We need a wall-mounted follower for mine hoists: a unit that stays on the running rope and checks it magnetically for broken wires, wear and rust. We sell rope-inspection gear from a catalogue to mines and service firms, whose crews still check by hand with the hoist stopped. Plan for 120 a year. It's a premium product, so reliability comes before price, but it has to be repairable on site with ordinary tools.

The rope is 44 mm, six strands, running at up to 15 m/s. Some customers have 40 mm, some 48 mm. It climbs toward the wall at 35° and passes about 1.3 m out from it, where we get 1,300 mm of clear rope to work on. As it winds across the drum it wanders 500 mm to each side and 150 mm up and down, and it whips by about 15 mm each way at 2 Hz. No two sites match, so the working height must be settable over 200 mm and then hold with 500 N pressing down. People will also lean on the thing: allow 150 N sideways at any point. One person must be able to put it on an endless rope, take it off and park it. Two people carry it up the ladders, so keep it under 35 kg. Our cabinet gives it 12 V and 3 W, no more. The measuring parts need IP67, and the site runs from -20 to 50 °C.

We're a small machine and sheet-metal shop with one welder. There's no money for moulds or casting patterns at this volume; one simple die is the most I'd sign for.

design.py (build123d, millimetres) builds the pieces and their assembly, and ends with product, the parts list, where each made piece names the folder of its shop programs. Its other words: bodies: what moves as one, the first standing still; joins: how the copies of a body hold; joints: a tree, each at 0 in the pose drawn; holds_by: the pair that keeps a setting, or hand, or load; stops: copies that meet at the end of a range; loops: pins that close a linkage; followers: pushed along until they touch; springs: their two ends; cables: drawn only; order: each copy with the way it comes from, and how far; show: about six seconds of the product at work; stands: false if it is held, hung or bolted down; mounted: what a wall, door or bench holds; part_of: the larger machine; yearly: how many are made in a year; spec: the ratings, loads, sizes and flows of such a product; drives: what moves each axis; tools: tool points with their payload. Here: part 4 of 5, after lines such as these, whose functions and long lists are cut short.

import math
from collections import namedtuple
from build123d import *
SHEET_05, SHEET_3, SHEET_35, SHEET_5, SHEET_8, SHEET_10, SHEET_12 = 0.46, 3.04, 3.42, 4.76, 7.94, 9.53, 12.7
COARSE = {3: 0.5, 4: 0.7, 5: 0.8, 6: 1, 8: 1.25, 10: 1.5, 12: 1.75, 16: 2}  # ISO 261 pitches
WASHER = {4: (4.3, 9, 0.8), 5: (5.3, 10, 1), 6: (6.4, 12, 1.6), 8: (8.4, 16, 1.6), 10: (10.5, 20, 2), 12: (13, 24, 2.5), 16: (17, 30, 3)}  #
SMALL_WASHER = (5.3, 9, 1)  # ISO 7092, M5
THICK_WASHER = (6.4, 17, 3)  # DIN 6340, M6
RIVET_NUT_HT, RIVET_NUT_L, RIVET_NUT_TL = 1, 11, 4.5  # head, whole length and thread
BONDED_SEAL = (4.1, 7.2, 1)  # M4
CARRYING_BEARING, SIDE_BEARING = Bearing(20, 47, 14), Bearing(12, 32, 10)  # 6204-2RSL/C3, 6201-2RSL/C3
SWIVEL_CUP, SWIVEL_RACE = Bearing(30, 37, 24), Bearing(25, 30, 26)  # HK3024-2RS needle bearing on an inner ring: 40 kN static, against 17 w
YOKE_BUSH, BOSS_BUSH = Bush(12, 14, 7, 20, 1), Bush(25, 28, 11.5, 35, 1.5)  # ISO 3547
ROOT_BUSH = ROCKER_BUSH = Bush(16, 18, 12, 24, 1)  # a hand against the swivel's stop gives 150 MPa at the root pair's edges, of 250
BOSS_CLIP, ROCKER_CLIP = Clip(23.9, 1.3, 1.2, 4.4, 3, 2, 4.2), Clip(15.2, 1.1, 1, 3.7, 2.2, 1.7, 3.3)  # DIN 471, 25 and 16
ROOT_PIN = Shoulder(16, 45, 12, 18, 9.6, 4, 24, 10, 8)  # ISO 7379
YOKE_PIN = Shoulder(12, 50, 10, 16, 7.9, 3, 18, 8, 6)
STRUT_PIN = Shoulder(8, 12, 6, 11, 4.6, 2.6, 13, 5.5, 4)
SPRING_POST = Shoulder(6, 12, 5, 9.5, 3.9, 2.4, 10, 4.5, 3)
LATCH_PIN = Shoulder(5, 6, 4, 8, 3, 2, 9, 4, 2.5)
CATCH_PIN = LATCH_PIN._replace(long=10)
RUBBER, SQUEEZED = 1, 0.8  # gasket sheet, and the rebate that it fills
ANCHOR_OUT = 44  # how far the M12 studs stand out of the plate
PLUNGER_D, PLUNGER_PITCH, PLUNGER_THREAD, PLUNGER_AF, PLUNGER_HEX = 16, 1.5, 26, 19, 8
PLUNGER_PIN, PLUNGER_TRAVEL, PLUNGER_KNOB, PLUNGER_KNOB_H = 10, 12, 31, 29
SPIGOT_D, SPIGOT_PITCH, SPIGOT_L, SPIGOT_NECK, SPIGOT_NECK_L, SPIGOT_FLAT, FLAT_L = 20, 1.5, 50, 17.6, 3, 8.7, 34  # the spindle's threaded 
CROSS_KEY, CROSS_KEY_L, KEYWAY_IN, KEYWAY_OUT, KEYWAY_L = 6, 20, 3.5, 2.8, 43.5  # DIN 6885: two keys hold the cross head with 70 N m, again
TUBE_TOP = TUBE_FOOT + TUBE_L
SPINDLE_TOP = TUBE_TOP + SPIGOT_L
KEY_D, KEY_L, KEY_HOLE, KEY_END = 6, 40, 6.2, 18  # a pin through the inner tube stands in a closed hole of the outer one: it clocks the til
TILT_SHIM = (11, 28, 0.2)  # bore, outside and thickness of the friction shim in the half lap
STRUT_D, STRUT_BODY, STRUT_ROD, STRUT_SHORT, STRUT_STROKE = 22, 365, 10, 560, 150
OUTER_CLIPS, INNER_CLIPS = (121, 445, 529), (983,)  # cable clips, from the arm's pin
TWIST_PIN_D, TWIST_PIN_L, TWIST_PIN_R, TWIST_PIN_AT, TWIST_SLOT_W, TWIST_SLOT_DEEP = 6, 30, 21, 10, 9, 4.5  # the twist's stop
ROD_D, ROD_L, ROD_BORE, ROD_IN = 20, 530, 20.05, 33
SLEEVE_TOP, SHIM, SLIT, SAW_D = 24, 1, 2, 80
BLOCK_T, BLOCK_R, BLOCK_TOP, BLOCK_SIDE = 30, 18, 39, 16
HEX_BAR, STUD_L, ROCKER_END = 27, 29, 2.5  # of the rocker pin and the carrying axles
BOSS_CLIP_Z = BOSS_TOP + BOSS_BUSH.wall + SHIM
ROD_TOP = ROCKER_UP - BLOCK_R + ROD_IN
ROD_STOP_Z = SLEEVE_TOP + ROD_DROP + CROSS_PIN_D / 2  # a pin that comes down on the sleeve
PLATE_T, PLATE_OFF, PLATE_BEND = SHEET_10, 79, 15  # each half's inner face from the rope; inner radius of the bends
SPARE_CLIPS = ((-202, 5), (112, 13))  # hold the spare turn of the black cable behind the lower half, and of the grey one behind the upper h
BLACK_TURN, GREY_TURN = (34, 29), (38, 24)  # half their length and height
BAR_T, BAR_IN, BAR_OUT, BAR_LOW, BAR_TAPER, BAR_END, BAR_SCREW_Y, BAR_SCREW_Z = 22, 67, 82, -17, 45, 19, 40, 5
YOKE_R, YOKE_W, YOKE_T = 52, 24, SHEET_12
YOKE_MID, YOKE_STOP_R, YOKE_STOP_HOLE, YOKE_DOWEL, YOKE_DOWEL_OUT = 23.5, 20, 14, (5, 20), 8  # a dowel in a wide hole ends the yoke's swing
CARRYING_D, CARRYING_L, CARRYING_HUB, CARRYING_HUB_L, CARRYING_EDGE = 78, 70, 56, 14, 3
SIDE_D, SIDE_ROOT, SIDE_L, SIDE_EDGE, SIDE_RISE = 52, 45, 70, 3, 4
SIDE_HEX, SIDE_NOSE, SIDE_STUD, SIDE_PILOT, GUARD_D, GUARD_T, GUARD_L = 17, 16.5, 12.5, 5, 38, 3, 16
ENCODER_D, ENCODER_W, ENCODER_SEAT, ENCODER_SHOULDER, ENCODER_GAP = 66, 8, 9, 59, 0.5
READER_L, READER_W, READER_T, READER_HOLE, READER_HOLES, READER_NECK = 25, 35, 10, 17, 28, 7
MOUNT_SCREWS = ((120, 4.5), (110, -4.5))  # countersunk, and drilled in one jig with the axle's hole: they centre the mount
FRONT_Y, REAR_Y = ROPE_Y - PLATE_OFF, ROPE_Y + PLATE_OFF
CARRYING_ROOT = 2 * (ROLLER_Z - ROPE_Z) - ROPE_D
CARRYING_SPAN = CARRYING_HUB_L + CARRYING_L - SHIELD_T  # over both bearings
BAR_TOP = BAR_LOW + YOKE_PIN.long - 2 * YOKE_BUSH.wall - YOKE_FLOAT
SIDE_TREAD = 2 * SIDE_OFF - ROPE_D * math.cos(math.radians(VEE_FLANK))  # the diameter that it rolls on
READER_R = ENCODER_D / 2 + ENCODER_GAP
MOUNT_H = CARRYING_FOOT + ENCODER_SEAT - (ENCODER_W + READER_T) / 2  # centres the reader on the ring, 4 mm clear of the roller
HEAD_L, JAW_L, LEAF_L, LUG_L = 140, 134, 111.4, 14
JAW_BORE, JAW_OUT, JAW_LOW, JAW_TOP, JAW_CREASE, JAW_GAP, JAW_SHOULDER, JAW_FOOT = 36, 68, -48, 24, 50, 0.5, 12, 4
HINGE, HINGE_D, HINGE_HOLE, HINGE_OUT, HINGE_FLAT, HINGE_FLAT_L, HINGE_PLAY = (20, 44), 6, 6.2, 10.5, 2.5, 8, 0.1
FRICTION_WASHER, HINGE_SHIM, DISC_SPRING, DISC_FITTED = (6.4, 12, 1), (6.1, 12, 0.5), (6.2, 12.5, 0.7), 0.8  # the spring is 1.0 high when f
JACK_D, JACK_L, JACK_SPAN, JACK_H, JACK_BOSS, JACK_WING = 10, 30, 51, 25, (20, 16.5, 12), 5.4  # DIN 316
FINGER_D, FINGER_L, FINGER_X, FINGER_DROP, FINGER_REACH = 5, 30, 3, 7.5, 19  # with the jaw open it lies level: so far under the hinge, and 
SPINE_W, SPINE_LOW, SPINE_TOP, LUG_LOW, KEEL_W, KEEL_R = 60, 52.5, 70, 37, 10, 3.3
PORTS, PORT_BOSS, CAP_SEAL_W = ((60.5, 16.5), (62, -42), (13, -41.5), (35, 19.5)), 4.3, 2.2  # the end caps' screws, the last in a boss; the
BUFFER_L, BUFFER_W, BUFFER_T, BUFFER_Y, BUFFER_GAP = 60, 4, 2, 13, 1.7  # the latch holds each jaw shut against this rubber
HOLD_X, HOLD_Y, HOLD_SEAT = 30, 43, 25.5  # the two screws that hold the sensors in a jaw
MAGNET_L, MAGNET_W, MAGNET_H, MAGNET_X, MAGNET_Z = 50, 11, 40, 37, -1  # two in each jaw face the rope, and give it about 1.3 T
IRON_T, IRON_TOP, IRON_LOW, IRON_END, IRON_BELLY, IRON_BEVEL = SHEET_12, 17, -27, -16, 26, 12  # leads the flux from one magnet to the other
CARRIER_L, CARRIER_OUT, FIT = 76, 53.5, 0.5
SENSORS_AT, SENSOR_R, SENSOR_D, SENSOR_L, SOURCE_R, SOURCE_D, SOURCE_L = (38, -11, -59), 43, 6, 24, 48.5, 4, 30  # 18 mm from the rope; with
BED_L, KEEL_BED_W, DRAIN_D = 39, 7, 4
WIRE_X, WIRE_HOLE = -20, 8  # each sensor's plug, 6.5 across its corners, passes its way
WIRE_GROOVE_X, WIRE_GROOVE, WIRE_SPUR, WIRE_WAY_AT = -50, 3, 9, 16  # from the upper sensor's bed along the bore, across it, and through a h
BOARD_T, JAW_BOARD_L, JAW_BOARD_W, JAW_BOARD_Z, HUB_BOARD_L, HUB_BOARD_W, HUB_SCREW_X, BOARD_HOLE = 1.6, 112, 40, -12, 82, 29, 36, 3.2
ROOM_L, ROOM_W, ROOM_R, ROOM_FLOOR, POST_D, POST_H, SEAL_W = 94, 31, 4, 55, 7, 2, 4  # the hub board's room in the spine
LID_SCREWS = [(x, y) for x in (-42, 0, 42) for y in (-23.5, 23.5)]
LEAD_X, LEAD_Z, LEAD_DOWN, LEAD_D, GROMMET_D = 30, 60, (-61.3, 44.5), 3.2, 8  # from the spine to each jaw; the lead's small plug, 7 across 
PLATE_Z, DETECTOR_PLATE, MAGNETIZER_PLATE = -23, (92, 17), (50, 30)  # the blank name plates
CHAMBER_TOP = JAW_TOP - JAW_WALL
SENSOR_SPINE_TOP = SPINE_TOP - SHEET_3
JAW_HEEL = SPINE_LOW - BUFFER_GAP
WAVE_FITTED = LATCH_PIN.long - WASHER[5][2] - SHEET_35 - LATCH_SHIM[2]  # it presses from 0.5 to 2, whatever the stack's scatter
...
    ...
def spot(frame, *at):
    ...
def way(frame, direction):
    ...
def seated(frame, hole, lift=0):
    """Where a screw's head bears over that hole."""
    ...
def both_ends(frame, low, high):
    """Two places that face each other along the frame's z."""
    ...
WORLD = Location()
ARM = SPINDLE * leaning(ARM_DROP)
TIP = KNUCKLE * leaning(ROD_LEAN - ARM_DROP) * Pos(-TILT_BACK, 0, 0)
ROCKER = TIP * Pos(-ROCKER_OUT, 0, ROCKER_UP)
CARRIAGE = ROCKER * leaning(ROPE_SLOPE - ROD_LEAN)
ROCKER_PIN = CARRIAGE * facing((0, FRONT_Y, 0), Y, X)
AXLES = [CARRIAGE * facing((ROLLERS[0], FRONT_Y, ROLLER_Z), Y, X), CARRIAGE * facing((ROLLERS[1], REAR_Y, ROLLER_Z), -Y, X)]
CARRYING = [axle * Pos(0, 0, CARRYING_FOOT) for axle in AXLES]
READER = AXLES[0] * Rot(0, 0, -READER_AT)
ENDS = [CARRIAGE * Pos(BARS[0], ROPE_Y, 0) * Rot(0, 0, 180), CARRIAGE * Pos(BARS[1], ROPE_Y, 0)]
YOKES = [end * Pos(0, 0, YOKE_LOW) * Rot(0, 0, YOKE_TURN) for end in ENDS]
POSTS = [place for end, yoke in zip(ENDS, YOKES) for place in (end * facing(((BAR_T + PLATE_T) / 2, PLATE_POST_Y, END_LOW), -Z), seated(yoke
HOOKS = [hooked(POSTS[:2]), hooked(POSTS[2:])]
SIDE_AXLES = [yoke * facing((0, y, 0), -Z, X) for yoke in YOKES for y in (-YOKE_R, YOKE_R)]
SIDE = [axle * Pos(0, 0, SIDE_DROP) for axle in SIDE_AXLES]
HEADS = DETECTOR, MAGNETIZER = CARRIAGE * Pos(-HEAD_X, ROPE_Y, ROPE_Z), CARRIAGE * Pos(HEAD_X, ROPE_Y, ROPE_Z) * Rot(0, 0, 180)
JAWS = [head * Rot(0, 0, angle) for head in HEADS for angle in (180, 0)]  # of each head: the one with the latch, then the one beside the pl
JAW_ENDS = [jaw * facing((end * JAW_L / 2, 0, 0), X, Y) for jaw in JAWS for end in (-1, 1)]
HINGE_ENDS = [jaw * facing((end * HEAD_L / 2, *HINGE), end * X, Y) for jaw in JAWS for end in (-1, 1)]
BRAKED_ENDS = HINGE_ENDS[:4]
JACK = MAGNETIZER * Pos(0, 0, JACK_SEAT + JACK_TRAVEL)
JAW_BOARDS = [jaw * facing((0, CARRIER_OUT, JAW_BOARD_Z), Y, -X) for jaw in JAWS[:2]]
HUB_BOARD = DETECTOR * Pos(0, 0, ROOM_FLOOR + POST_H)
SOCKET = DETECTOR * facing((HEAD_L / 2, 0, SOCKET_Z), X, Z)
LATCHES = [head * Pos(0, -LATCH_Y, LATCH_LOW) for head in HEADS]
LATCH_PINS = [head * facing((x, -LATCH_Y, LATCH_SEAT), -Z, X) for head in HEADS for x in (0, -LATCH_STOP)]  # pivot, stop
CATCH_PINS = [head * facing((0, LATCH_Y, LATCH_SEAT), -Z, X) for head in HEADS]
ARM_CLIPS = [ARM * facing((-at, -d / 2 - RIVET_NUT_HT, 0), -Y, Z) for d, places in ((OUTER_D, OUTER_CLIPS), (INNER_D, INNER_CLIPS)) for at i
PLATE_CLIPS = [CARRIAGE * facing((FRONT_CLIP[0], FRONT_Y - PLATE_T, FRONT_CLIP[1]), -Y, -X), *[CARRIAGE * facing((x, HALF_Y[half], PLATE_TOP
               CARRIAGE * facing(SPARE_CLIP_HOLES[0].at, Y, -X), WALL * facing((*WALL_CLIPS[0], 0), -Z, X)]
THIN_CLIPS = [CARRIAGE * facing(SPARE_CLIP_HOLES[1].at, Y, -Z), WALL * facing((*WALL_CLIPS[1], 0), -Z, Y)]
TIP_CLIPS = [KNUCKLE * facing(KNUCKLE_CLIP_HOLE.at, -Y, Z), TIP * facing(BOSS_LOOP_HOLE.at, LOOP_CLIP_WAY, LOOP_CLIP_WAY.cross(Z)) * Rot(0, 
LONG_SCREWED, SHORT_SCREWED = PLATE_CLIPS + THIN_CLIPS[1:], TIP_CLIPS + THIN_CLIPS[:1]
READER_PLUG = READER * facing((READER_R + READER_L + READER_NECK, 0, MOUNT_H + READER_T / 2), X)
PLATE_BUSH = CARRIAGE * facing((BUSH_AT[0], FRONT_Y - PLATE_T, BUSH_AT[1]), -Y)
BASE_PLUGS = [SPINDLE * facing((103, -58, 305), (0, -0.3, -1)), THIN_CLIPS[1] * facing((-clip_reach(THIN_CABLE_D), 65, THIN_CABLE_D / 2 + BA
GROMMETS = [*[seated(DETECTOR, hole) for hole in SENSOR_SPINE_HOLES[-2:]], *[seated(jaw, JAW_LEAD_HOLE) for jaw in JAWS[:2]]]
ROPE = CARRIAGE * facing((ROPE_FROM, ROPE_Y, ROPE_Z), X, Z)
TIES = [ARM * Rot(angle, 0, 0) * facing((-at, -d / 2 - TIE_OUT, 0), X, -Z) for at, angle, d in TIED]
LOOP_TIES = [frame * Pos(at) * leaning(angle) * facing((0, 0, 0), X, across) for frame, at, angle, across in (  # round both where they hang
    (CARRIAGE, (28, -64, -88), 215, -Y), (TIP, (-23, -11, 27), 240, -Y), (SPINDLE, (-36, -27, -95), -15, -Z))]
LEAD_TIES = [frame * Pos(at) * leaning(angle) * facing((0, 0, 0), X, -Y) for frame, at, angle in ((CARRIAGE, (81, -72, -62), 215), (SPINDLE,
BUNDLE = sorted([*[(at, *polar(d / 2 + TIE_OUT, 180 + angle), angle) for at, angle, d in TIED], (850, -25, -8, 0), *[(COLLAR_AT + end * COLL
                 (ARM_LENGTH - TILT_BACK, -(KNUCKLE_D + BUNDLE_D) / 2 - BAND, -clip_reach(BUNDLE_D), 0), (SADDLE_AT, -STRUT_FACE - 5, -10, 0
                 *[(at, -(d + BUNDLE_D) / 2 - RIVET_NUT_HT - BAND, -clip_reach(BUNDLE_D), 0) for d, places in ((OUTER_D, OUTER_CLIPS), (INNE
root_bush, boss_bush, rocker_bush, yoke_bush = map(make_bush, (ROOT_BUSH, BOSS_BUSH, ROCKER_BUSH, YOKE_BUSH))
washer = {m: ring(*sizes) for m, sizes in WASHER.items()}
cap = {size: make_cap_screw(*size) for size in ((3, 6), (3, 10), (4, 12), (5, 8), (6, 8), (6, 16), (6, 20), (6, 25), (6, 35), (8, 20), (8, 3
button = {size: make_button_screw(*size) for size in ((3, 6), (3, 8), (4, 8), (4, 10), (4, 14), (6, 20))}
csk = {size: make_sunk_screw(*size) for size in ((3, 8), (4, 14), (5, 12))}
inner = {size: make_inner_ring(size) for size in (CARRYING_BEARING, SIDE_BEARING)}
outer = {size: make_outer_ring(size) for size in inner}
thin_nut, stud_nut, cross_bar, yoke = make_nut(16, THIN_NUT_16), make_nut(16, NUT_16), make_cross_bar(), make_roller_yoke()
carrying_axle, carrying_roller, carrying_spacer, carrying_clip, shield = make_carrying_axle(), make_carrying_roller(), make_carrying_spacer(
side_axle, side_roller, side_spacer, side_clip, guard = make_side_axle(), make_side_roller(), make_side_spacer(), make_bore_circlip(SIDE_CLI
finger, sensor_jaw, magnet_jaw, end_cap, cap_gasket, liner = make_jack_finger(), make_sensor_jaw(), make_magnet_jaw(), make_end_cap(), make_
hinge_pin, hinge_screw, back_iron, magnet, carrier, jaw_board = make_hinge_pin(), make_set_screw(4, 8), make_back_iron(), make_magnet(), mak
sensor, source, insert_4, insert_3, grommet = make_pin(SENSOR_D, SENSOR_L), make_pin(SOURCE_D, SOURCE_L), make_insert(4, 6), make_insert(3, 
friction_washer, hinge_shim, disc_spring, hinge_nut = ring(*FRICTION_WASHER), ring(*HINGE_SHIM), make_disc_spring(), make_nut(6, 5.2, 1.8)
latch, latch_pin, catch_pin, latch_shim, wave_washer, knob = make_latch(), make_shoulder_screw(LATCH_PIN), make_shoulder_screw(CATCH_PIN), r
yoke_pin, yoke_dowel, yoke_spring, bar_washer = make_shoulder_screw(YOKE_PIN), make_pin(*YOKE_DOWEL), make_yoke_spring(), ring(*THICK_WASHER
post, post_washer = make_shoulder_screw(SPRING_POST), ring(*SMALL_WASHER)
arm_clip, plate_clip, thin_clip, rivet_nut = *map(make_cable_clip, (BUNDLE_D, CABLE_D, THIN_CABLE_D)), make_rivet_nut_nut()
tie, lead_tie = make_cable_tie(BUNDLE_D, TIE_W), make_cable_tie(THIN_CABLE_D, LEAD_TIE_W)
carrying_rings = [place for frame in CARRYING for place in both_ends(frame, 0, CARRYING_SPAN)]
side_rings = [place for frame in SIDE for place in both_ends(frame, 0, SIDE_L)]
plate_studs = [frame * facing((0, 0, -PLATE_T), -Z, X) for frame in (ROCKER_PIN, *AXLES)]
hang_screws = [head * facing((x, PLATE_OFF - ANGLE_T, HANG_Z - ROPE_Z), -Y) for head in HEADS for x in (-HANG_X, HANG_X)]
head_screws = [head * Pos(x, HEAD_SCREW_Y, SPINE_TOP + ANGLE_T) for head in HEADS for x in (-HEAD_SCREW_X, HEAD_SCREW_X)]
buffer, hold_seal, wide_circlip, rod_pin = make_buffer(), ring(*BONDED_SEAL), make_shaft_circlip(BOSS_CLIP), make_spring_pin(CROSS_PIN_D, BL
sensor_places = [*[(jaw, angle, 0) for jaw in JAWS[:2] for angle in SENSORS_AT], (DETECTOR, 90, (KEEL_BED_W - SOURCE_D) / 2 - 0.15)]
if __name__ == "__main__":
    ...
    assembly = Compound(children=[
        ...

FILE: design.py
        TIP * Pos(0, 0, BOSS_CLIP_Z - SHIM) * ring(BOSS_BUSH.bore + 0.1, BOSS_BUSH.flange, SHIM),  # Sleeve shim-1
        TIP * Pos(0, 0, BOSS_CLIP_Z) * wide_circlip,  # Sleeve circlip-1
        seated(TIP, SLEEVE_HOLES[0]) * cap[8, 30],  # Pinch screw-1
        TIP * Pos(0, 0, ROD_TOP) * make_rod(),  # Rod-1
        ROCKER * make_rocker_block(),  # Rocker block-1
        ROCKER * facing(BLOCK_PIN_HOLE.at, Y) * rod_pin,  # Rod pin-1
        TIP * facing((0, 0.5 - ROD_D / 2, ROD_STOP_Z), Y, X) * rod_pin,  # Rod stop pin-1
        *[ROCKER * facing((0, side * BLOCK_T / 2, 0), side * Y) * rocker_bush for side in (-1, 1)],  # Rocker bush
        ROCKER_PIN * make_rocker_pin(),  # Rocker pin-1
        ROCKER_PIN * Pos(0, 0, ROCKER_CLIP_Z) * make_shaft_circlip(ROCKER_CLIP),  # Rocker circlip-1
        seated(CARRIAGE, CARRIAGE_HOLES[1]) * cap[5, 8],  # Spare screw-1
        CARRIAGE * make_carriage_plate(),  # Carriage plate-1
        *[place * washer[16] for place in plate_studs],  # Stud washer
        *[place * Pos(0, 0, WASHER[16][2]) * stud_nut for place in plate_studs],  # Stud nut
        *[axle * carrying_axle for axle in AXLES],  # Carrying axle
        *[frame * carrying_roller for frame in CARRYING],  # Carrying roller
        *[place * outer[CARRYING_BEARING] for place in carrying_rings],  # Carrying outer ring
        *[place * inner[CARRYING_BEARING] for place in carrying_rings],  # Carrying inner ring
        *[place * Pos(0, 0, CARRYING_BEARING.wide) * carrying_clip for place in carrying_rings],  # Carrying circlip
        *[frame * Pos(0, 0, CARRYING_BEARING.wide) * carrying_spacer for frame in CARRYING],  # Carrying spacer
        *[frame * Pos(0, 0, CARRYING_SPAN) * shield for frame in CARRYING],  # Grease shield
        *[axle * Pos(0, 0, AXLE_NUT_Z) * thin_nut for axle in AXLES],  # Axle nut
        CARRYING[0] * Pos(0, 0, ENCODER_SEAT - ENCODER_W) * ring(CARRYING_HUB, ENCODER_D, ENCODER_W),  # Encoder ring-1
        READER * make_reader_mount(),  # Reader mount-1
        READER * Pos(0, 0, MOUNT_H) * make_reader(),  # Encoder reader-1
        *[seated(READER, hole, READER_T - 3.2) * cap[3, 10] for hole in MOUNT_HOLES[:2]],  # Reader screw
        *[READER * facing((*at, -PLATE_T), -Z) * csk[4, 14] for at in MOUNT_SCREWS],  # Mount screw
        READER_PLUG * make_straight_plug(M8_PLUG, 8),  # Reader plug-1
        PLATE_BUSH * make_plate_bush(),  # Plate bush-1
        PLATE_BUSH * make_bush_insert(),  # Bush insert-1
        *[end * cross_bar for end in ENDS],  # Cross bar
        *[seated(end, hole) * bar_washer for end in ENDS for hole in BAR_HOLES],  # Bar washer
        *[seated(end, hole, THICK_WASHER[2]) * cap[6, 25] for end in ENDS for hole in BAR_HOLES],  # Bar screw
        *[place * yoke_bush for end in ENDS for place in both_ends(end, BAR_TOP, BAR_LOW)],  # Yoke bush
        *[place * yoke for place in YOKES],  # Roller yoke
        *[place * Pos(0, 0, YOKE_T) * washer[10] for place in YOKES],  # Yoke washer
        *[place * Pos(0, 0, YOKE_T + WASHER[10][2]) * yoke_pin for place in YOKES],  # Yoke screw
        *[seated(place, YOKE_DOWEL_HOLE, YOKE_DOWEL_OUT - YOKE_DOWEL[1]) * yoke_dowel for place in YOKES],  # Yoke stop pin
        *[place * post_washer for place in POSTS],  # Post washer
        *[place * Pos(0, 0, SMALL_WASHER[2]) * post for place in POSTS],  # Spring post
        *[facing(fixed, moving - fixed, (moving - fixed).cross(way(end, Z))) * yoke_spring for end, (fixed, moving) in zip(ENDS, HOOKS)],  # Yoke spring
        *[axle * side_axle for axle in SIDE_AXLES],  # Side axle
        *[frame * side_roller for frame in SIDE],  # Side roller
        *[place * outer[SIDE_BEARING] for place in side_rings],  # Side outer ring
        *[place * inner[SIDE_BEARING] for place in side_rings],  # Side inner ring
        *[place * Pos(0, 0, SIDE_BEARING.wide) * side_clip for place in side_rings],  # Side circlip
        *[frame * Pos(0, 0, SIDE_BEARING.wide) * side_spacer for frame in SIDE],  # Side spacer
        *[frame * Pos(0, 0, SIDE_L) * guard for frame in SIDE],  # Roller guard
        *[frame * Pos(0, 0, SIDE_L + GUARD_L) * button[6, 20] for frame in SIDE],  # Guard screw
        DETECTOR * facing((0, PLATE_OFF, SPINE_TOP), Z, -X) * make_head_bracket(),  # Head bracket-1
        MAGNETIZER * facing((0, PLATE_OFF, SPINE_TOP), Z, -X) * make_magnetizer_bracket(),  # Magnetizer bracket-1
        *[place * washer[10] for place in hang_screws],  # Hanger washer
        *[place * Pos(0, 0, WASHER[10][2]) * cap[10, 16] for place in hang_screws],  # Hanger screw
        *[place * washer[6] for place in head_screws],  # Head washer
        *[place * Pos(0, 0, WASHER[6][2]) * cap[6, 20] for place in head_screws[:2]],  # Detector screw
        *[place * Pos(0, 0, WASHER[6][2]) * cap[6, 16] for place in head_screws[2:]],  # Magnetizer screw
        DETECTOR * make_sensor_spine(),  # Sensor spine-1
        MAGNETIZER * make_magnet_spine(),  # Magnet spine-1
        *[jaw * sensor_jaw for jaw in JAWS[:2]],  # Sensor jaw
        *[jaw * magnet_jaw for jaw in JAWS[2:]],  # Magnet jaw
        *[jaw * FINGER * finger for jaw in JAWS[2:]],  # Jack finger
        JACK * make_jack_screw(),  # Jack screw-1
        *[jaw * facing((-HINGE_L / 2, *HINGE), X, Y) * hinge_pin for jaw in JAWS],  # Hinge pin

        *[seated(jaw, SET_HOLE, HINGE_FLAT - HINGE_D / 2) * hinge_screw for jaw in JAWS],  # Hinge set screw
        *[place * friction_washer for place in HINGE_ENDS],  # Friction washer
        *[place * Pos(0, 0, FRICTION_WASHER[2]) * hinge_shim for place in HINGE_ENDS],  # Hinge shim
        *[place * Pos(0, 0, FRICTION_WASHER[2] + HINGE_SHIM[2]) * disc_spring for place in BRAKED_ENDS],  # Hinge disc spring
        *[place * Pos(0, 0, FRICTION_WASHER[2] + HINGE_SHIM[2] + DISC_FITTED) * hinge_nut for place in BRAKED_ENDS],  # Hinge nut
        *[place * Pos(0, 0, FRICTION_WASHER[2] + HINGE_SHIM[2] + HINGE_PLAY) * hinge_nut for place in HINGE_ENDS[len(BRAKED_ENDS):]],  # Hinge nut
        *[jaw * Pos(0, BUFFER_Y, JAW_HEEL) * buffer for jaw in JAWS],  # Jaw buffer
        *[place * Pos(0, 0, -SQUEEZED if k % 2 else SQUEEZED - RUBBER) * cap_gasket for k, place in enumerate(JAW_ENDS)],  # Cap gasket
        *[place * Pos(0, 0, 0 if k % 2 else -SHEET_3) * end_cap for k, place in enumerate(JAW_ENDS)],  # End cap
        *[seated(jaw, hole, SHEET_3) * button[3, 8] for jaw in JAWS for hole in CAP_HOLES],  # Cap screw
        *[jaw * liner for jaw in JAWS],  # Liner
        *[seated(jaw, hole) * csk[3, 8] for jaw in JAWS for hole in LINER_HOLES],  # Liner screw
        *[seated(jaw, hole) * hold_seal for jaw in JAWS[:2] for hole in HOLD_HOLES],  # Holding seal
        *[seated(jaw, hole, BONDED_SEAL[2]) * cap[4, 12] for jaw in JAWS[:2] for hole in HOLD_HOLES],  # Holding screw
        *[jaw * facing((0, IRON_Y, 0), -Y, X) * back_iron for jaw in JAWS[2:]],  # Back iron
        *[seated(jaw, hole) * csk[5, 12] for jaw in JAWS[2:] for hole in IRON_SCREW_HOLES],  # Iron screw
        *[jaw * Pos(x, IRON_Y - IRON_T - MAGNET_W / 2, MAGNET_Z) * magnet for jaw in JAWS[2:] for x in (-MAGNET_X, MAGNET_X)],  # Magnet
        *[jaw * carrier for jaw in JAWS[:2]],  # Sensor carrier
        *[frame * facing((-SENSOR_L / 2, *polar(SENSOR_R, angle)), X) * sensor for frame, angle, _ in sensor_places],  # Sensing element
        *[frame * facing((-SOURCE_L / 2, *polar(SOURCE_R, angle, (aside, 0))), X) * source for frame, angle, aside in sensor_places],  # Source magnet
        *[jaw * Pos(x, HOLD_Y, CHAMBER_TOP) * insert_4 for jaw in JAWS[:2] for x in (-HOLD_X, HOLD_X)],  # Carrier insert
        *[place * Pos(x, 0, 0) * insert_3 for place in JAW_BOARDS for x in (-HOLD_X, HOLD_X)],  # Board insert
        *[place * jaw_board for place in JAW_BOARDS],  # Jaw board
        *[place * Pos(x, 0, BOARD_T) * button[3, 6] for place in JAW_BOARDS for x in (-HOLD_X, HOLD_X)],  # Jaw board screw
        HUB_BOARD * make_hub_board(),  # Hub board-1
        *[HUB_BOARD * Pos(x, 0, BOARD_T) * cap[3, 6] for x in (-HUB_SCREW_X, HUB_SCREW_X)],  # Hub board screw
        DETECTOR * Pos(0, 0, SENSOR_SPINE_TOP - SQUEEZED) * make_lid_gasket(),  # Lid gasket-1
        DETECTOR * Pos(0, 0, SENSOR_SPINE_TOP) * make_spine_lid(),  # Spine lid-1
        *[DETECTOR * Pos(x, y, SPINE_TOP) * csk[3, 8] for x, y in LID_SCREWS],  # Lid screw
        *[place * grommet for place in GROMMETS],  # Lead grommet
        SOCKET * make_socket(),  # Head socket-1
        SOCKET * make_plug(),  # Head plug-1
        *[place * latch for place in LATCHES],  # Latch
        *[place * latch_pin for place in LATCH_PINS],  # Latch pin
        *[place * catch_pin for place in CATCH_PINS],  # Catch pin
        *[place * Pos(0, 0, -WASHER[4][2]) * washer[4] for place in (*LATCH_PINS, *CATCH_PINS)],  # Latch seat washer
        *[place * washer[5] for place in LATCH_PINS[::2]],  # Latch washer
        *[place * Pos(0, 0, WASHER[5][2] + SHEET_35) * latch_shim for place in LATCH_PINS[::2]],  # Latch shim
        *[place * Pos(0, 0, LATCH_PIN.long - WAVE_FITTED) * wave_washer for place in LATCH_PINS[::2]],  # Latch spring washer
        *[seated(place, LATCH_HOLE) * csk[5, 12] for place in LATCHES],  # Knob screw
        *[place * facing((*KNOB_AT, 0), -Z) * knob for place in LATCHES],  # Knob
        JAWS[0] * facing((0, JAW_OUT, PLATE_Z), Y, X) * make_detector_plate(),  # Detector plate-1
        JAWS[3] * facing((0, JAW_OUT, PLATE_Z), Y, X) * make_magnetizer_plate(),  # Magnetizer plate-1
        *[place * Pos(0, 0, -RIVET_NUT_HT) * rivet_nut for place in ARM_CLIPS],  # Clip nut
        *[place * arm_clip for place in ARM_CLIPS + TIP_CLIPS],  # Arm clip
        *[place * Pos(0, 0, 2 * BAND) * button[4, 14] for place in ARM_CLIPS],  # Arm clip screw
        *[place * plate_clip for place in PLATE_CLIPS],  # Plate clip
        *[place * thin_clip for place in THIN_CLIPS],  # Thin clip
        *[place * Pos(0, 0, 2 * BAND) * button[4, 10] for place in LONG_SCREWED],  # Plate clip screw
        *[place * Pos(0, 0, 2 * BAND) * button[4, 8] for place in SHORT_SCREWED],  # Short clip screw
        *[place * tie for place in (*TIES, *LOOP_TIES)],  # Cable tie
        *[place * lead_tie for place in LEAD_TIES],  # Lead tie
        BASE_PLUGS[0] * make_straight_plug(M12_PLUG),  # Base plug-1
        BASE_PLUGS[1] * make_straight_plug(M8_PLUG),  # Encoder base plug-1
        ROPE * make_rope(),  # Rope-1
    ])


# ================================================================ product
def of(name, *numbers):
    return [f"{name}-{n}" for n in numbers]


def ones(*names):
    return [f"{name}-1" for name in names]


def share(name, k, each=1):
    """The copies that belong to the k-th of several like groups, counted from 0."""
    return of(name, *range(k * each + 1, (k + 1) * each + 1))


def made(name, material, finish, **more):
    return {name: {"folder": name.lower().replace(" ", "_"), "material": material, "finish": finish, **more}}


def bought(names, what, finish="zinc steel", **more):
    return {name: {"bought": what, "finish": finish, **more} for name in names.split(", ")}


def thread(male, m, start, end, pitch=None):
    return {"male": male, "d": m, "pitch": pitch or COARSE[m], "from": list(start), "to": list(end)}


def threads(holes):
    return [thread(False, h.tap, h.at, h.at + h.along * h.thread) for h in holes if h.tap]


def shoulder_screw(name, size, what, grams):
    return bought(name, what, "blackened steel", material="alloy steel 12.9", grams=grams, threads=[thread(True, size.m, (0, 0, -size.neck_long), (0, 0, -size.thread))])


def bush(name, size, grams):
    return bought(name, f"flanged composite bush {size.bore} x {size.outer} x {size.long}, flange {size.flange}", "tin-plated steel", material="mild steel strip with sintered bronze and PTFE lining", grams=grams)


def hinge(name, on, moves, frame, axis, span=None, **more):
    return {"name": name, "type": "hinge", "on": on, "moves": moves, "at": frame.position, "axis": way(frame, axis), **({"range": span} if span else {}), **more}


def slide(name, on, moves, frame, span, **more):
    return {**hinge(name, on, moves, frame, Z, span, **more), "type": "slide"}


def put(copies, frame=None, direction=None, travel=30, **more):
    return {"put": copies, **({"from": way(frame, direction), "travel": travel} if frame else {}), **more}


def each(copies, frames, direction, travel=30):
    return [put([copy], frame, direction, travel) for copy, frame in zip(copies, frames)]


def group(name, *steps):
    return {"group": name, "steps": list(steps)}


def cable(d, finish, *marks):
    """Through marks (body, frame, point), each with its direction or else in line with its neighbours."""
    points = [spot(frame, at) for _, frame, at, *_ in marks]
    ways = [way(m[1], m[3]) if len(m) > 3 else (points[min(k + 1, len(marks) - 1)] - points[k]).normalized() + (points[k] - points[max(k - 1, 0)]).normalized() if 0 < k < len(marks) - 1
            else points[min(k + 1, len(marks) - 1)] - points[max(k - 1, 0)] for k, m in enumerate(marks)]
    return {"d": d, "finish": finish, "through": [[m[0], p, w.normalized()] for m, p, w in zip(marks, points, ways)]}


STEEL, STAINLESS, ALUMINIUM, SHEET_ALUMINIUM = "mild steel S235", "stainless steel 303", "aluminium 6061-T6", "aluminium 5052-H32"
SKY, NAVY, GREY, BLACK, ANODISED, YELLOW_ZINC, ZINC, BRIGHT = "#4a80dc paint", "#22398a paint", "#b4c2d4 paint", "#232327 paint", "#2b2b30 aluminium", "#a89462 zinc", "zinc steel", "stainless steel"
# Balance. The weight gives 241 N m, the struts' lever is 185 and the rope's 1,004. Each strut gains 30 % over its stroke: as drawn it pulls 507 N,
# and 53 N is left on the rope (44 to 62 over the arm's swing). The trim nut takes up what warmth and the fill's scatter change, and the fill valve what is lost with age.
# The struts lock. They come locked at the length drawn, and stay so until the carriage is on. With both thumb screws backed off, they park the arm at any pitch,
# and hold it while the rod is set or the carriage is off; with both screwed in, they run free, and brake in oil before each of the arm's stops.
# The side rollers draw the carriage onto the rope with 73 N more. So it follows a falling rope at 4.5 m/s2, a whip of 28 mm at 2 Hz; with warm struts and their seals' drag, 18 mm.
STRUT_FORCE = 450  # N each when retracted
STRUT = (f"lockable tension gas spring with eyes {STRUT_ROD}/{STRUT_D}, stroke {STRUT_STROKE}, length {STRUT_SHORT} to {STRUT_SHORT + STRUT_STROKE}, {STRUT_FORCE} N retracted, progression 1.3, "
         "locks 3000 N both ways, release screw, fill valve, damped over 30 mm at each end")
INDEX_PLUNGER = f"index plunger M{PLUNGER_D}x{PLUNGER_PITCH}, hardened pin {PLUNGER_PIN}, travel {PLUNGER_TRAVEL}, with rest position, 35 kN in shear"  # a hand at the rod gives 16
ENCODER = f"magnetic encoder ring and reader {ENCODER_D}, bore {CARRYING_HUB}, 512 pulses, 12 V, RS-422, M8 socket, IP67, 8000 rpm"  # 2,260 pulses a metre of rope
JAW_NAMES, JAW_BODIES = of("Sensor jaw", 1, 2) + of("Magnet jaw", 1, 2), ["detector latch jaw", "detector catch jaw", "magnetizer latch jaw", "magnetizer catch jaw"]
HEAD_NAMES, SPINES, BRACKETS = ("detector", "magnetizer"), ones("Sensor spine", "Magnet spine"), ones("Head bracket", "Magnetizer bracket")
SIDES, KEEL_PAIR = ("near", "far"), ["Sensing element-7", "Source magnet-7"]
STRUT_FITTINGS = ("Strut pin", "Strut seat washer", "Strut inner washer", "Strut outer washer")
CLIPPED = ["Outer tube-1"] * len(OUTER_CLIPS) + ["Inner tube-1"] * len(INNER_CLIPS)
READER_TIP = Vector(READER_R + READER_L + READER_NECK + M8_THREAD, 0, READER_T / 2)
HINGE_FITTINGS = (("Friction washer", "Hinge shim", "Hinge disc spring", "Hinge nut"), ("Friction washer", "Hinge shim", "Hinge nut"))  # of each head
STUD_THREAD = thread(True, 16, (0, 0, -STUD_L), (0, 0, -4))


def jaw_copies(k):
    h = k // 2
    inside = ([*share("Sensor carrier", k), *share("Sensing element", k, 3), *share("Source magnet", k, 3), *share("Carrier insert", k, 2), *share("Board insert", k, 2), *share("Jaw board", k),
               *share("Jaw board screw", k, 2), *share("Holding seal", k, 2), *share("Holding screw", k, 2), *of("Lead grommet", k + 3)] if k < 2 else
              [*share("Back iron", k - 2), *share("Iron screw", k - 2, 2), *share("Magnet", k - 2, 2), *share("Jack finger", k - 2)])
    latch = ([*share("Catch pin", h), *share("Latch seat washer", len(LATCH_PINS) + h)] if k % 2 else
             [*share("Latch pin", h, 2), *share("Latch seat washer", h, 2), *share("Latch washer", h), *share("Latch shim", h), *share("Latch spring washer", h)])
    return [JAW_NAMES[k], *share("Hinge pin", k), *share("Hinge set screw", k), *[copy for name in HINGE_FITTINGS[h] for copy in share(name, k, 2)], *share("Cap gasket", k, 2), *share("End cap", k, 2),
            *share("Cap screw", k, len(CAP_HOLES)), *share("Liner", k), *share("Liner screw", k, 4), *share("Jaw buffer", k), *inside, *latch, *{0: ones("Detector plate"), 3: ones("Magnetizer plate")}.get(k, [])]


def yoke_copies(k):
    return [*[copy for name, count in {"Roller yoke": 1, "Yoke washer": 1, "Yoke screw": 1, "Yoke stop pin": 1, "Side axle": 2, "Side inner ring": 4, "Side spacer": 2, "Roller guard": 2, "Guard screw": 2}.items()
              for copy in share(name, k, count)], *of("Post washer", 2 * k + 2), *of("Spring post", 2 * k + 2)]


def roller_steps(kind, k, frame, span):
    clips, outers, inners = (share(f"{kind} {part}", k, 2) for part in ("circlip", "outer ring", "inner ring"))
    return group(f"{kind} roller {k + 1}", put(share(f"{kind} roller", k)), put(clips[:1], frame, -Z), put([outers[0], inners[0]], frame, -Z), put(share(f"{kind} spacer", k), frame, Z, span),
                 put(clips[1:], frame, Z), put([outers[1], inners[1]], frame, Z), *([put(ones("Encoder ring"), frame, -Z)] if (kind, k) == ("Carrying", 0) else []))


def cap_steps(k, end):
    n = 2 * k + (end > 0)
    return [put(copies, JAWS[k], end * X) for copies in (share("Cap gasket", n), share("End cap", n), share("Cap screw", n, len(PORTS)))]


def jaw_steps(k):
    """A sensor jaw stays open at its lead's end."""
    jaw = JAWS[k]
    if k < 2:
        beds = [[put([copy], jaw, -radial(angle)) for copy in (f"Source magnet-{3 * k + n}", f"Sensing element-{3 * k + n}")] for n, angle in enumerate(SENSORS_AT, 1)]
        inside = group(f"inside {k + 1}", put(share("Sensor carrier", k)), put(share("Carrier insert", k, 2), jaw, Z), put(share("Board insert", k, 2), jaw, Y), *beds[1], *beds[2],
                       put(share("Jaw board", k), jaw, Y), put(share("Jaw board screw", k, 2), jaw, Y))
        held = [put(share("Holding seal", k, 2), jaw, Z), put(share("Holding screw", k, 2), jaw, Z), *beds[0]]
    else:
        inside = group(f"inside {k + 1}", put(share("Back iron", k - 2)), *each(share("Magnet", k - 2, 2), [jaw, jaw], -Y))
        held = [put(share("Iron screw", k - 2, 2), jaw, Y), put(share("Jack finger", k - 2), jaw, -FINGER_WAY), *cap_steps(k, -1)]
    plates = [put(ones(name), jaw, Y) for name, on in (("Detector plate", 0), ("Magnetizer plate", 3)) if on == k]
    return [inside, group(f"jaw {k + 1}", put([JAW_NAMES[k]]), put([f"@inside {k + 1}"], jaw, X, JAW_L), *held, *cap_steps(k, 1), put(share("Jaw buffer", k), jaw, Z),
                          put(share("Liner", k), jaw, -Y, 50), *[put([copy], jaw, -hole.along, 12) for copy, hole in zip(share("Liner screw", k, 4), LINER_HOLES)], *plates)]


def hinge_steps(k):
    return [put([f"@jaw {k + 1}"], JAWS[k], Y, 80), put(share("Hinge pin", k), JAWS[k], X, HINGE_L), put(share("Hinge set screw", k), JAWS[k], Y),
            *[step for name in HINGE_FITTINGS[k // 2] for step in each(share(name, k, 2), HINGE_ENDS[2 * k:], Z, 15)]]


def head_steps(h):
    """Once the jaws hang, each lead is plugged into the hub board, passed through both holes by its small plug, and plugged into the jaw; then the detector is shut."""
    head = HEADS[h]
    opened = [*[put([copy], head, Z) for copy in KEEL_PAIR], put(ones("Head socket"), head, X), put(ones("Hub board"), head, Z), put(of("Hub board screw", 1, 2), head, Z)]
    shut = [*each(share("Lead grommet", 0, 4), GROMMETS, Z, 10), *cap_steps(0, -1), *cap_steps(1, -1), put(ones("Lid gasket"), head, Z), put(ones("Spine lid"), head, Z), put(share("Lid screw", 0, 6), head, Z)]
    return [*jaw_steps(2 * h), *jaw_steps(2 * h + 1),
            group(f"latch {h + 1}", put(share("Latch", h)), put(share("Knob screw", h), head, Z), put(share("Knob", h), head, -Z)),
            group(HEAD_NAMES[h], put([SPINES[h]]), *(opened if h == 0 else []), *hinge_steps(2 * h), *hinge_steps(2 * h + 1), *(shut if h == 0 else []),
                  *[put(copies, head, -Z) for copies in (share("Latch seat washer", h, 2) + share("Latch seat washer", len(LATCH_PINS) + h), share("Latch washer", h), [f"@latch {h + 1}"],
                                                         share("Latch shim", h), share("Latch spring washer", h), share("Latch pin", h, 2), share("Catch pin", h))],
                  put([BRACKETS[h]], head, Z), put(share("Head washer", h, 2), head, Z), put(of(f"{HEAD_NAMES[h].title()} screw", 1, 2), head, Z), *([put(ones("Jack screw"), head, Z, 40)] if h else []))]


def post_steps(n):
    return [put(share(name, n), POSTS[n], Z) for name in ("Post washer", "Spring post")]


def end_steps(k):
    rollers = [step for n in (2 * k, 2 * k + 1) for step in (put([f"@Side roller {n + 1}"], SIDE[n], Z, 90), put(share("Roller guard", n), SIDE[n], Z), put(share("Guard screw", n), SIDE[n], Z))]
    return [group(f"bar {k + 1}", put(share("Cross bar", k)), put(of("Yoke bush", 2 * k + 1), ENDS[k], Z), put(of("Yoke bush", 2 * k + 2), ENDS[k], -Z)),
            group(f"yoke {k + 1}", put(share("Roller yoke", k)), put(share("Yoke stop pin", k), YOKES[k], Z), *post_steps(2 * k + 1), put(share("Side axle", k, 2), YOKES[k], -Z), *rollers)]


def strut_steps(k, side):
    """The pins carry their washers and the locked strut to the arm."""
    ends = (k + 1, k + 3)
    return [*[group(f"strut pin {n}", put(of("Strut pin", n)), put(of("Strut outer washer", n), WORLD, -side)) for n in ends],
            group(f"strut {k + 1}", put([f"Strut {part}-{k + 1}" for part in ("tube", "rod", "end")]), *[put([f"@strut pin {n}"], WORLD, side) for n in ends],
                  put(of("Strut inner washer", *ends), WORLD, -side), put(of("Strut seat washer", *ends), WORLD, -side)),
            put([f"@strut {k + 1}"], WORLD, side)]


def stud_steps(k, frame):
    return [put(share("Stud washer", k), frame, -Z), put(share("Stud nut", k), frame, -Z)]


def rolled(rope):
    """How far each roller turns while that much rope runs up."""
    rollers = (("carrying", CARRYING_ROOT, (-1, 1)), ("side", SIDE_TREAD, (-1, 1, 1, -1)))
    return {"rope": rope, **{f"{kind} roller {k + 1}": side * math.degrees(2 * rope / root) for kind, root, sides in rollers for k, side in enumerate(sides)}}


def along_arm(rise):
    return [("arm", ARM, (-at, *polar(rise, 90 + angle, (y, z))), X) for at, y, z, angle in BUNDLE]


def in_clip(frame, direction, body="carriage", d=CABLE_D):
    return body, frame, (-clip_reach(d), 0, d / 2 + BAND), direction


def in_ties(aside):
    """On the carriage, at the arm's tip and under the bracket."""
    return [(body, frame, (aside, 0, 0), Z) for body, frame in zip(("carriage", "boss", "spindle"), LOOP_TIES)]


def in_loop_clip(aside):
    return "boss", TIP_CLIPS[1], (aside - clip_reach(BUNDLE_D), 0, BUNDLE_D / 2 + BAND), Y


def spare_turn(middle, size, start, depths):
    """Clockwise round an oval on the carriage's plate, a quarter at a time from the angle start, each at its depth."""
    quarters = [polar(1, start - 90 * k) for k in range(len(depths))]
    return [("carriage", CARRIAGE, (middle[0] + size[0] * x, y, middle[1] + size[1] * z), Vector(z, 0, -x)) for (x, z), y in zip(quarters, depths)]


BLACK_SPARE = spare_turn((SPARE_CLIPS[0][0] + clip_reach(CABLE_D) + BLACK_TURN[0], SPARE_CLIPS[0][1]), BLACK_TURN, 90, [REAR_Y + PLATE_T + BAND + CABLE_D / 2 + y for y in (7, 6, 1, 0, 0.5)])
GREY_SPARE = spare_turn((SPARE_CLIPS[1][0], SPARE_CLIPS[1][1] + clip_reach(THIN_CABLE_D) - GREY_TURN[1]), GREY_TURN, 180, [FRONT_Y + BAND + THIN_CABLE_D / 2 + y for y in (10, 0, 6, 14, 19, 24)])
BLACK_TIED, GREY_TIED = in_ties(-THIN_CABLE_D / 2), in_ties(CABLE_D / 2)


def jaw_lead(k):
    """From the hub board, out of the spine's side and down into the jaw's board."""
    jaw, body, (x, y) = JAWS[k], JAW_BODIES[k], LEAD_DOWN
    return cable(LEAD_D, "black rubber", ("carriage", HUB_BOARD, (*HUB_JAW_SOCKETS[k], BOARD_T + 2)), ("carriage", jaw, (-LEAD_X, ROOM_W / 2 + 2, LEAD_Z), Y),
                 ("carriage", jaw, (-LEAD_X, SPINE_W / 2 + 2, LEAD_Z), Y), (body, jaw, (x + 10, y + 3, 52)), (body, jaw, (x, y, JAW_TOP + 4), -Z), (body, jaw, (x, y, CHAMBER_TOP - 2), -Z),
                 (body, jaw, (x - 2, CARRIER_OUT - 1, -4)), (body, JAW_BOARDS[k], (JAW_SOCKET[0] + 3, JAW_SOCKET[1], BOARD_T + 2), -X))


def upper_lead(k):
    """Along its groove and through the wall, to the socket at the board's end."""
    jaw, body, (x, y) = JAWS[k], JAW_BODIES[k], SENSOR_SOCKETS[0]
    bed, groove = jaw * UPPER_BED.location, JAW_BORE + WIRE_GROOVE / 2
    return cable(1, "red plastic", (body, jaw, (-SENSOR_L / 2, *polar(SENSOR_R, SENSORS_AT[0])), -X), *[(body, bed, (at, 0, groove), -X) for at in (-BED_L / 2 - 2, WIRE_GROOVE_X + 4)],
                 *[(body, bed, (WIRE_GROOVE_X, at, groove), Y) for at in (4, WIRE_SPUR)], (body, jaw, WIRE_WAY.at + WIRE_WAY.along * WIRE_HOLE, WIRE_WAY.along), (body, jaw, (WIRE_GROOVE_X - 4, 53, 13)),
                 (body, JAW_BOARDS[k], (x + 8, y + 3, BOARD_T + 2), -Y), (body, JAW_BOARDS[k], (x + 3, y, BOARD_T + 2), -X))


def sensor_lead(k, angle, socket):
    jaw, body, (y, z) = JAWS[k], JAW_BODIES[k], polar(SENSOR_R, angle)
    ahead = Z * math.copysign(1, JAW_BOARD_Z - z) if abs(z - JAW_BOARD_Z) > 5 else X
    return cable(1, "red plastic", (body, jaw, (-SENSOR_L / 2, y, z), -X), (body, jaw, (WIRE_X, y + 4, z), Y), (body, jaw, (WIRE_X, CARRIER_OUT, z), Y),
                 (body, jaw, Vector(WIRE_X, CARRIER_OUT + BOARD_T + PLUG_H, z) + ahead * 4, ahead), (body, JAW_BOARDS[k], (*socket, BOARD_T + PLUG_H - 1)))


product = {
    "name": "Wall-mounted wire-rope inspection follower",
    "yearly": 120,
    "pieces": {
        **made("Wall plate", STEEL, SKY), **made("Wall pad", STEEL, SKY), **made("Back plate", STEEL, SKY), **made("Web", STEEL, SKY), **made("Rib", STEEL, SKY),
        **made("Swivel tube", "structural steel S355", SKY), **made("Spindle", "steel C45", "#232327 zinc", threads=[thread(True, SPIGOT_D, (0, 0, TUBE_TOP + SPIGOT_NECK_L), (0, 0, SPINDLE_TOP), SPIGOT_PITCH)]),  # the spindle from quenched and tempered bar: its neck bears 308 MPa, of 430
        **made("Swivel spacer", STEEL, "#232327 zinc"), **made("Swivel lug", "steel C45", "#232327 zinc"), **made("Cross head", ALUMINIUM, ANODISED),
        **made("Root fork", "structural steel S355", GREY), **made("Outer tube", STEEL, GREY), **made("Inner tube", STEEL, GREY), **made("Tip knuckle", STEEL, GREY), **made("Tube collar", ALUMINIUM, GREY),
        **made("Strut saddle", ALUMINIUM, ANODISED), **made("Saddle cap", ALUMINIUM, ANODISED), **made("Saddle stop", STEEL, GREY),
        **made("Rod boss", ALUMINIUM, GREY), **made("Rod sleeve", "aluminium 7075-T6", "#85858c aluminium"), **made("Rod", "stainless steel 304", BRIGHT), **made("Rocker block", ALUMINIUM, "aluminium"),
        **made("Rocker pin", STAINLESS, BRIGHT, threads=[STUD_THREAD]),
        **made("Carriage plate", SHEET_ALUMINIUM, GREY), **made("Cross bar", ALUMINIUM, GREY), **made("Roller yoke", ALUMINIUM, BLACK, threads=threads(YOKE_HOLES)),
        **made("Yoke spring", "spring steel", ZINC),
        **made("Carrying axle", STAINLESS, BRIGHT, threads=[STUD_THREAD, thread(True, 16, (0, 0, AXLE_NUT_Z + 0.5), (0, 0, AXLE_END))]),
        **made("Carrying roller", "steel C45", YELLOW_ZINC), **made("Carrying spacer", ALUMINIUM, "aluminium"), **made("Grease shield", ALUMINIUM, "aluminium"),
        **made("Side axle", STAINLESS, BRIGHT, threads=[thread(True, 10, (0, 0, -SIDE_STUD), (0, 0, -2.5))]), **made("Side roller", "steel C45", YELLOW_ZINC), **made("Side spacer", ALUMINIUM, "aluminium"),
        **made("Roller guard", ALUMINIUM, "aluminium"), **made("Reader mount", SHEET_ALUMINIUM, "aluminium"), **made("Head bracket", "aluminium 6063-T6", GREY),
        **made("Sensor spine", ALUMINIUM, NAVY), **made("Magnet spine", ALUMINIUM, NAVY), **made("Spine lid", SHEET_ALUMINIUM, NAVY), **made("Lid gasket", "rubber NBR", "black rubber"),
        **made("Sensor jaw", "aluminium 6063-T6", NAVY), **made("Magnet jaw", "aluminium 6063-T6", NAVY), **made("End cap", SHEET_ALUMINIUM, NAVY), **made("Cap gasket", "rubber NBR", "black rubber"),
        **made("Liner", "acetal (POM)", "black plastic"), **made("Back iron", STEEL, ZINC), **made("Sensor carrier", "PA12", "white plastic"),
        **made("Hinge pin", STAINLESS, BRIGHT, threads=[thread(True, HINGE_D, (0, 0, start), (0, 0, end)) for start, end in HINGE_THREADS]),
        **made("Jaw board", "FR4", "green plastic"), **made("Hub board", "FR4", "green plastic"), **made("Latch", "stainless steel 304", BRIGHT),
        **made("Detector plate", SHEET_ALUMINIUM, "#c49a2c paint"), **made("Magnetizer plate", SHEET_ALUMINIUM, "#5a1c28 paint"),
        **made("Magnetizer bracket", "aluminium 6063-T6", GREY), **made("Parking boss", STEEL, SKY), **made("Thrust washer", "acetal (POM)", "black plastic"), **made("Swivel sleeve", ALUMINIUM, "aluminium"),
        **bought("Anchor stud", "resin anchor stud M12, drawn as far as the wall's face", ZINC, material="bolt steel 23MnB4", grams=52, threads=[thread(True, 12, (0, 0, 0), (0, 0, ANCHOR_OUT))]),
        **bought("Anchor washer", "large or penny washer ISO7093 M12, 37 x 3, zinc steel", ZINC, material="mild steel", grams=22.2),
        **bought("Anchor nut", "ISO4032 M12"), **bought("Stud nut", "ISO4032 M16"), **bought("Root nut", "ISO7040 M12"), **bought("Hinge nut", "ISO7040 M6"),
        **bought("Trim nut", f"ISO4035 M{SPIGOT_D}x{SPIGOT_PITCH}", "blackened steel"),
        **bought("Axle nut", "ISO4035 M16"),  # a bearing's lock nut: it only clamps the inner rings
        **bought("Bracket screw", "ISO4762 M8x20", "blackened steel"), **bought("Bracket washer", "ISO7089 M8", "blackened steel"),
        **bought("Tilt screw", "ISO4762 M10x35"),  # grade 10.9 at 55 N m gives 27 kN: on the shim, at a radius of 10.4, it holds 140 N m, against 18 as set and 54 with a hand on the carriage
        **bought("Tilt shim", "diamond-coated friction shim {} x {} x {}, friction 0.5".format(*TILT_SHIM), "nickel", material="steel strip, cold rolled", grams=0.8),
        **bought("Collar screw", "ISO4762 M8x35", "blackened steel"), **bought("Saddle screw", "ISO4762 M6x35", "blackened steel"), **bought("Oil screw", "ISO4762 M6x8", "blackened steel"),
        **bought("Pinch screw", "ISO4762 M8x30"), **bought("Spare screw", "ISO4762 M5x8"), **bought("Reader screw", "ISO4762 M3x10"), **bought("Bar screw", "ISO4762 M6x25"),
        **bought("Hanger screw", "ISO4762 M10x16", "blackened steel"), **bought("Detector screw", "ISO4762 M6x20"), **bought("Magnetizer screw", "ISO4762 M6x16"),
        **bought("Holding screw", "ISO4762 M4x12"), **bought("Hub board screw", "ISO4762 M3x6"), **bought("Arm clip screw", "ISO7380 M4x14"), **bought("Guard screw", "ISO7380 M6x20"),
        **bought("Cap screw", "ISO7380 M3x8"), **bought("Jaw board screw", "ISO7380 M3x6"), **bought("Plate clip screw", "ISO7380 M4x10"), **bought("Short clip screw", "ISO7380 M4x8"),
        **bought("Mount screw", "ISO10642 M4x14"), **bought("Knob screw, Iron screw", "ISO10642 M5x12"), **bought("Liner screw, Lid screw", "ISO10642 M3x8"),
        **bought("Cross head set screw", "ISO4026 M6x10"), **bought("Hinge set screw", "ISO4026 M4x8"),
        **bought("Root washer", "ISO7089 M12"), **bought("Hanger washer", "ISO7089 M10"), **bought("Stud washer", "ISO7089 M16"), **bought("Strut inner washer", "ISO7089 M8"), **bought("Head washer, Strut seat washer", "ISO7089 M6"),
        **bought("Latch washer", "ISO7089 M5"), **bought("Latch seat washer", "ISO7089 M4"), **bought("Post washer", "small washer ISO 7092 M5, 5.3 x 9 x 1", material="mild steel", grams=0.33),
        **bought("Latch spring washer", "wave spring washer DIN137 B 5.3 x 11 x 0.5, for M5", material="spring steel", grams=0.29, flexible=True),
        **bought("Latch shim", "shim ring 5 x 10 x 0.2, steel, DIN 988", "steel", material="steel strip, cold rolled", grams=0.09),
        **bought("Friction washer", "plastic washer M6, 6.4 x 12 x 1, thin, nylon", "black plastic", material="PA6", grams=0.09),
        **bought("Hinge shim", "shim ring 6 x 12 x 0.5, steel, DIN 988", "steel", material="steel strip, cold rolled", grams=0.33),
        **bought("Hinge disc spring", "disc spring DIN 2093 A, 12.5 x 6.2 x 0.7, 660 N", "blackened steel", material="spring steel", grams=0.51),
        **bought("Bar washer", "thick hardened washer DIN 6340 M6, 6.4 x 17 x 3", "blackened steel", material="steel C45", grams=4.6),
        **bought("Tilt washer, Yoke washer", "hardened washer ISO 7089 M10, 10.5 x 20 x 2, 300 HV", material="steel C45", grams=3.6),  # a yoke's pivot is tightened to 25 N m: 480 MPa on the washer, 110 on the yoke
        **bought("Cross head key", f"square-ended parallel key DIN6885 B {CROSS_KEY} x {CROSS_KEY} x {CROSS_KEY_L}, steel C45", "steel", material="steel C45", grams=5.65),

        **bought("Jack screw", f"wing screw M{JACK_D} x {JACK_L}, DIN 316, zinc steel", material="malleable iron and steel 4.6", grams=56, threads=[thread(True, JACK_D, (0, 0, -JACK_L), (0, 0, 0))]),
        **bought("Jack finger", f"hardened and ground pin {FINGER_D} m6 x {FINGER_L} with ball ends", "ground steel", material="hardened steel, 60 HRC", grams=4.4),
        **bought("Parking plunger", INDEX_PLUNGER, material="zinc steel", grams=38, threads=[thread(True, PLUNGER_D, (0, 0, -1), (0, 0, -PLUNGER_THREAD), PLUNGER_PITCH)]),
        **bought("Parking pin", INDEX_PLUNGER, "black", material="steel pin, blackened, with a pa6 knob", grams=40),
        **bought("Yoke stop pin", "hardened dowel pin {} m6 x {}, steel, ISO 8734".format(*YOKE_DOWEL), "ground steel", material="hardened steel, 60 HRC", grams=2.47),
        **bought("Twist stop pin", f"hardened dowel pin {TWIST_PIN_D} m6 x {TWIST_PIN_L}, steel, ISO 8734", "ground steel", material="hardened steel, 60 HRC", grams=6.7),
        **bought("Clip nut", "blind rivet nut M4, flat head, sheet 0.5-3, steel", material="zinc steel", grams=1.38,
                 threads=[thread(False, 4, (0, 0, RIVET_NUT_HT - RIVET_NUT_L + RIVET_NUT_TL), (0, 0, RIVET_NUT_HT - RIVET_NUT_L))]),
        **bought("Holding seal", "bonded seal M4, 4.1 x 7.2 x 1, nitrile", material="zinc steel", grams=0.2),
        **bought("Jaw buffer", f"self-adhesive nitrile strip {BUFFER_L} x {BUFFER_W} x {BUFFER_T}, 60 Shore A", "black rubber", material="rubber NBR", grams=0.6),
        **bought("Carrier insert", "INSERT M4x6", "brass"), **bought("Board insert", "INSERT M3x4", "brass"),
        **bought("Strut outer washer", "large or penny washer ISO7093 M8, 24 x 2, zinc steel", ZINC, material="mild steel", grams=6.2),
        **bought("Swivel outer ring", "drawn cup needle bearing HK3024-2RS, {} x {} x {}, sealed".format(*SWIVEL_CUP), "steel", material="hardened steel, 60 HRC", grams=48),
        **bought("Swivel inner ring", "needle bearing inner ring IR {} x {} x {}".format(*SWIVEL_RACE), "ground steel", material="hardened steel, 60 HRC", grams=44),
        # the rollers' bearings have low-friction seals, as the encoder's roller is driven by 80 N on a greasy rope, and C3 clearance for their pressed outer rings
        **bought("Carrying outer ring, Carrying inner ring", "deep groove ball bearing 6204-2RSL/C3, {} x {} x {}, sealed".format(*CARRYING_BEARING), "steel", material="bearing steel 100Cr6"),
        **bought("Side outer ring, Side inner ring", "deep groove ball bearing 6201-2RSL/C3, {} x {} x {}, sealed".format(*SIDE_BEARING), "steel", material="bearing steel 100Cr6"),
        **bush("Yoke bush", YOKE_BUSH, 3.4), **bush("Boss bush", BOSS_BUSH, 14.7), **bush("Root bush, Rocker bush", ROOT_BUSH, 6.3),
        **shoulder_screw("Root pin", ROOT_PIN, "shoulder screw 16 x 45, M12, ISO 7379, 12.9", 116), **shoulder_screw("Strut pin", STRUT_PIN, "shoulder screw 8 x 12, M6, ISO 7379, 12.9", 12),
        **shoulder_screw("Latch pin", LATCH_PIN, "shoulder screw 5 x 6, M4, 12.9", 3.4), **shoulder_screw("Catch pin", CATCH_PIN, "shoulder screw 5 x 10, M4, 12.9", 4),
        **shoulder_screw("Yoke screw", YOKE_PIN, "shoulder screw 12 x 50, M10, ISO 7379, 12.9", 67), **shoulder_screw("Spring post", SPRING_POST, "shoulder screw 6 x 12, M5, ISO 7379, 12.9", 6.4),
        **bought("Sleeve shim", "shim ring 25 x 35 x 1, steel, DIN 988", "steel", material="steel strip, cold rolled", grams=3.7),
        **bought("Sleeve circlip, Swivel circlip", "shaft circlip DIN 471 25 x 1.2, groove 23.9 x 1.3", "blackened steel", material="spring steel", grams=1.8),
        **bought("Rocker circlip", "shaft circlip DIN 471 16 x 1, groove 15.2 x 1.1", "blackened steel", material="spring steel", grams=0.8),
        **bought("Carrying circlip", "bore circlip DIN 472 47 x 1.75, groove 49.5 x 1.85", "blackened steel", material="spring steel", grams=6.5),
        **bought("Side circlip", "bore circlip DIN 472 32 x 1.2, groove 33.7 x 1.3", "blackened steel", material="spring steel", grams=2.3),
        **bought("Rod pin, Rod stop pin", "spring pin 6 x 30, slotted, heavy", "blackened steel", material="spring steel", grams=3.9),
        **bought("Tube key", f"spring pin {KEY_D} x {KEY_L}, slotted, heavy", "blackened steel", material="spring steel", grams=5.2),
        **bought("Strut tube", STRUT, "#2c2b2e paint", material=STEEL, grams=330), **bought("Strut rod", STRUT, "chrome", material="steel C45", grams=300), **bought("Strut end", STRUT, BLACK, material=STEEL, grams=40),
        **bought("Encoder ring", ENCODER, "blackened steel", material=STEEL, grams=55),
        **bought("Encoder reader", ENCODER, "zinc", material="zinc", grams=34, threads=[thread(True, 8, READER_TIP - X * M8_THREAD, READER_TIP, 1)]),
        **bought("Magnet", f"NdFeB block magnet N45H {MAGNET_L} x {MAGNET_H} x {MAGNET_W}, poled through its thickness", "nickel", material="NdFeB", grams=165),
        **bought("Source magnet", f"AlNiCo rod magnet {SOURCE_D} x {SOURCE_L}, calibrated to 0.06 T", "steel", material="AlNiCo", grams=2.7),  # 0.45 mT at its sensor
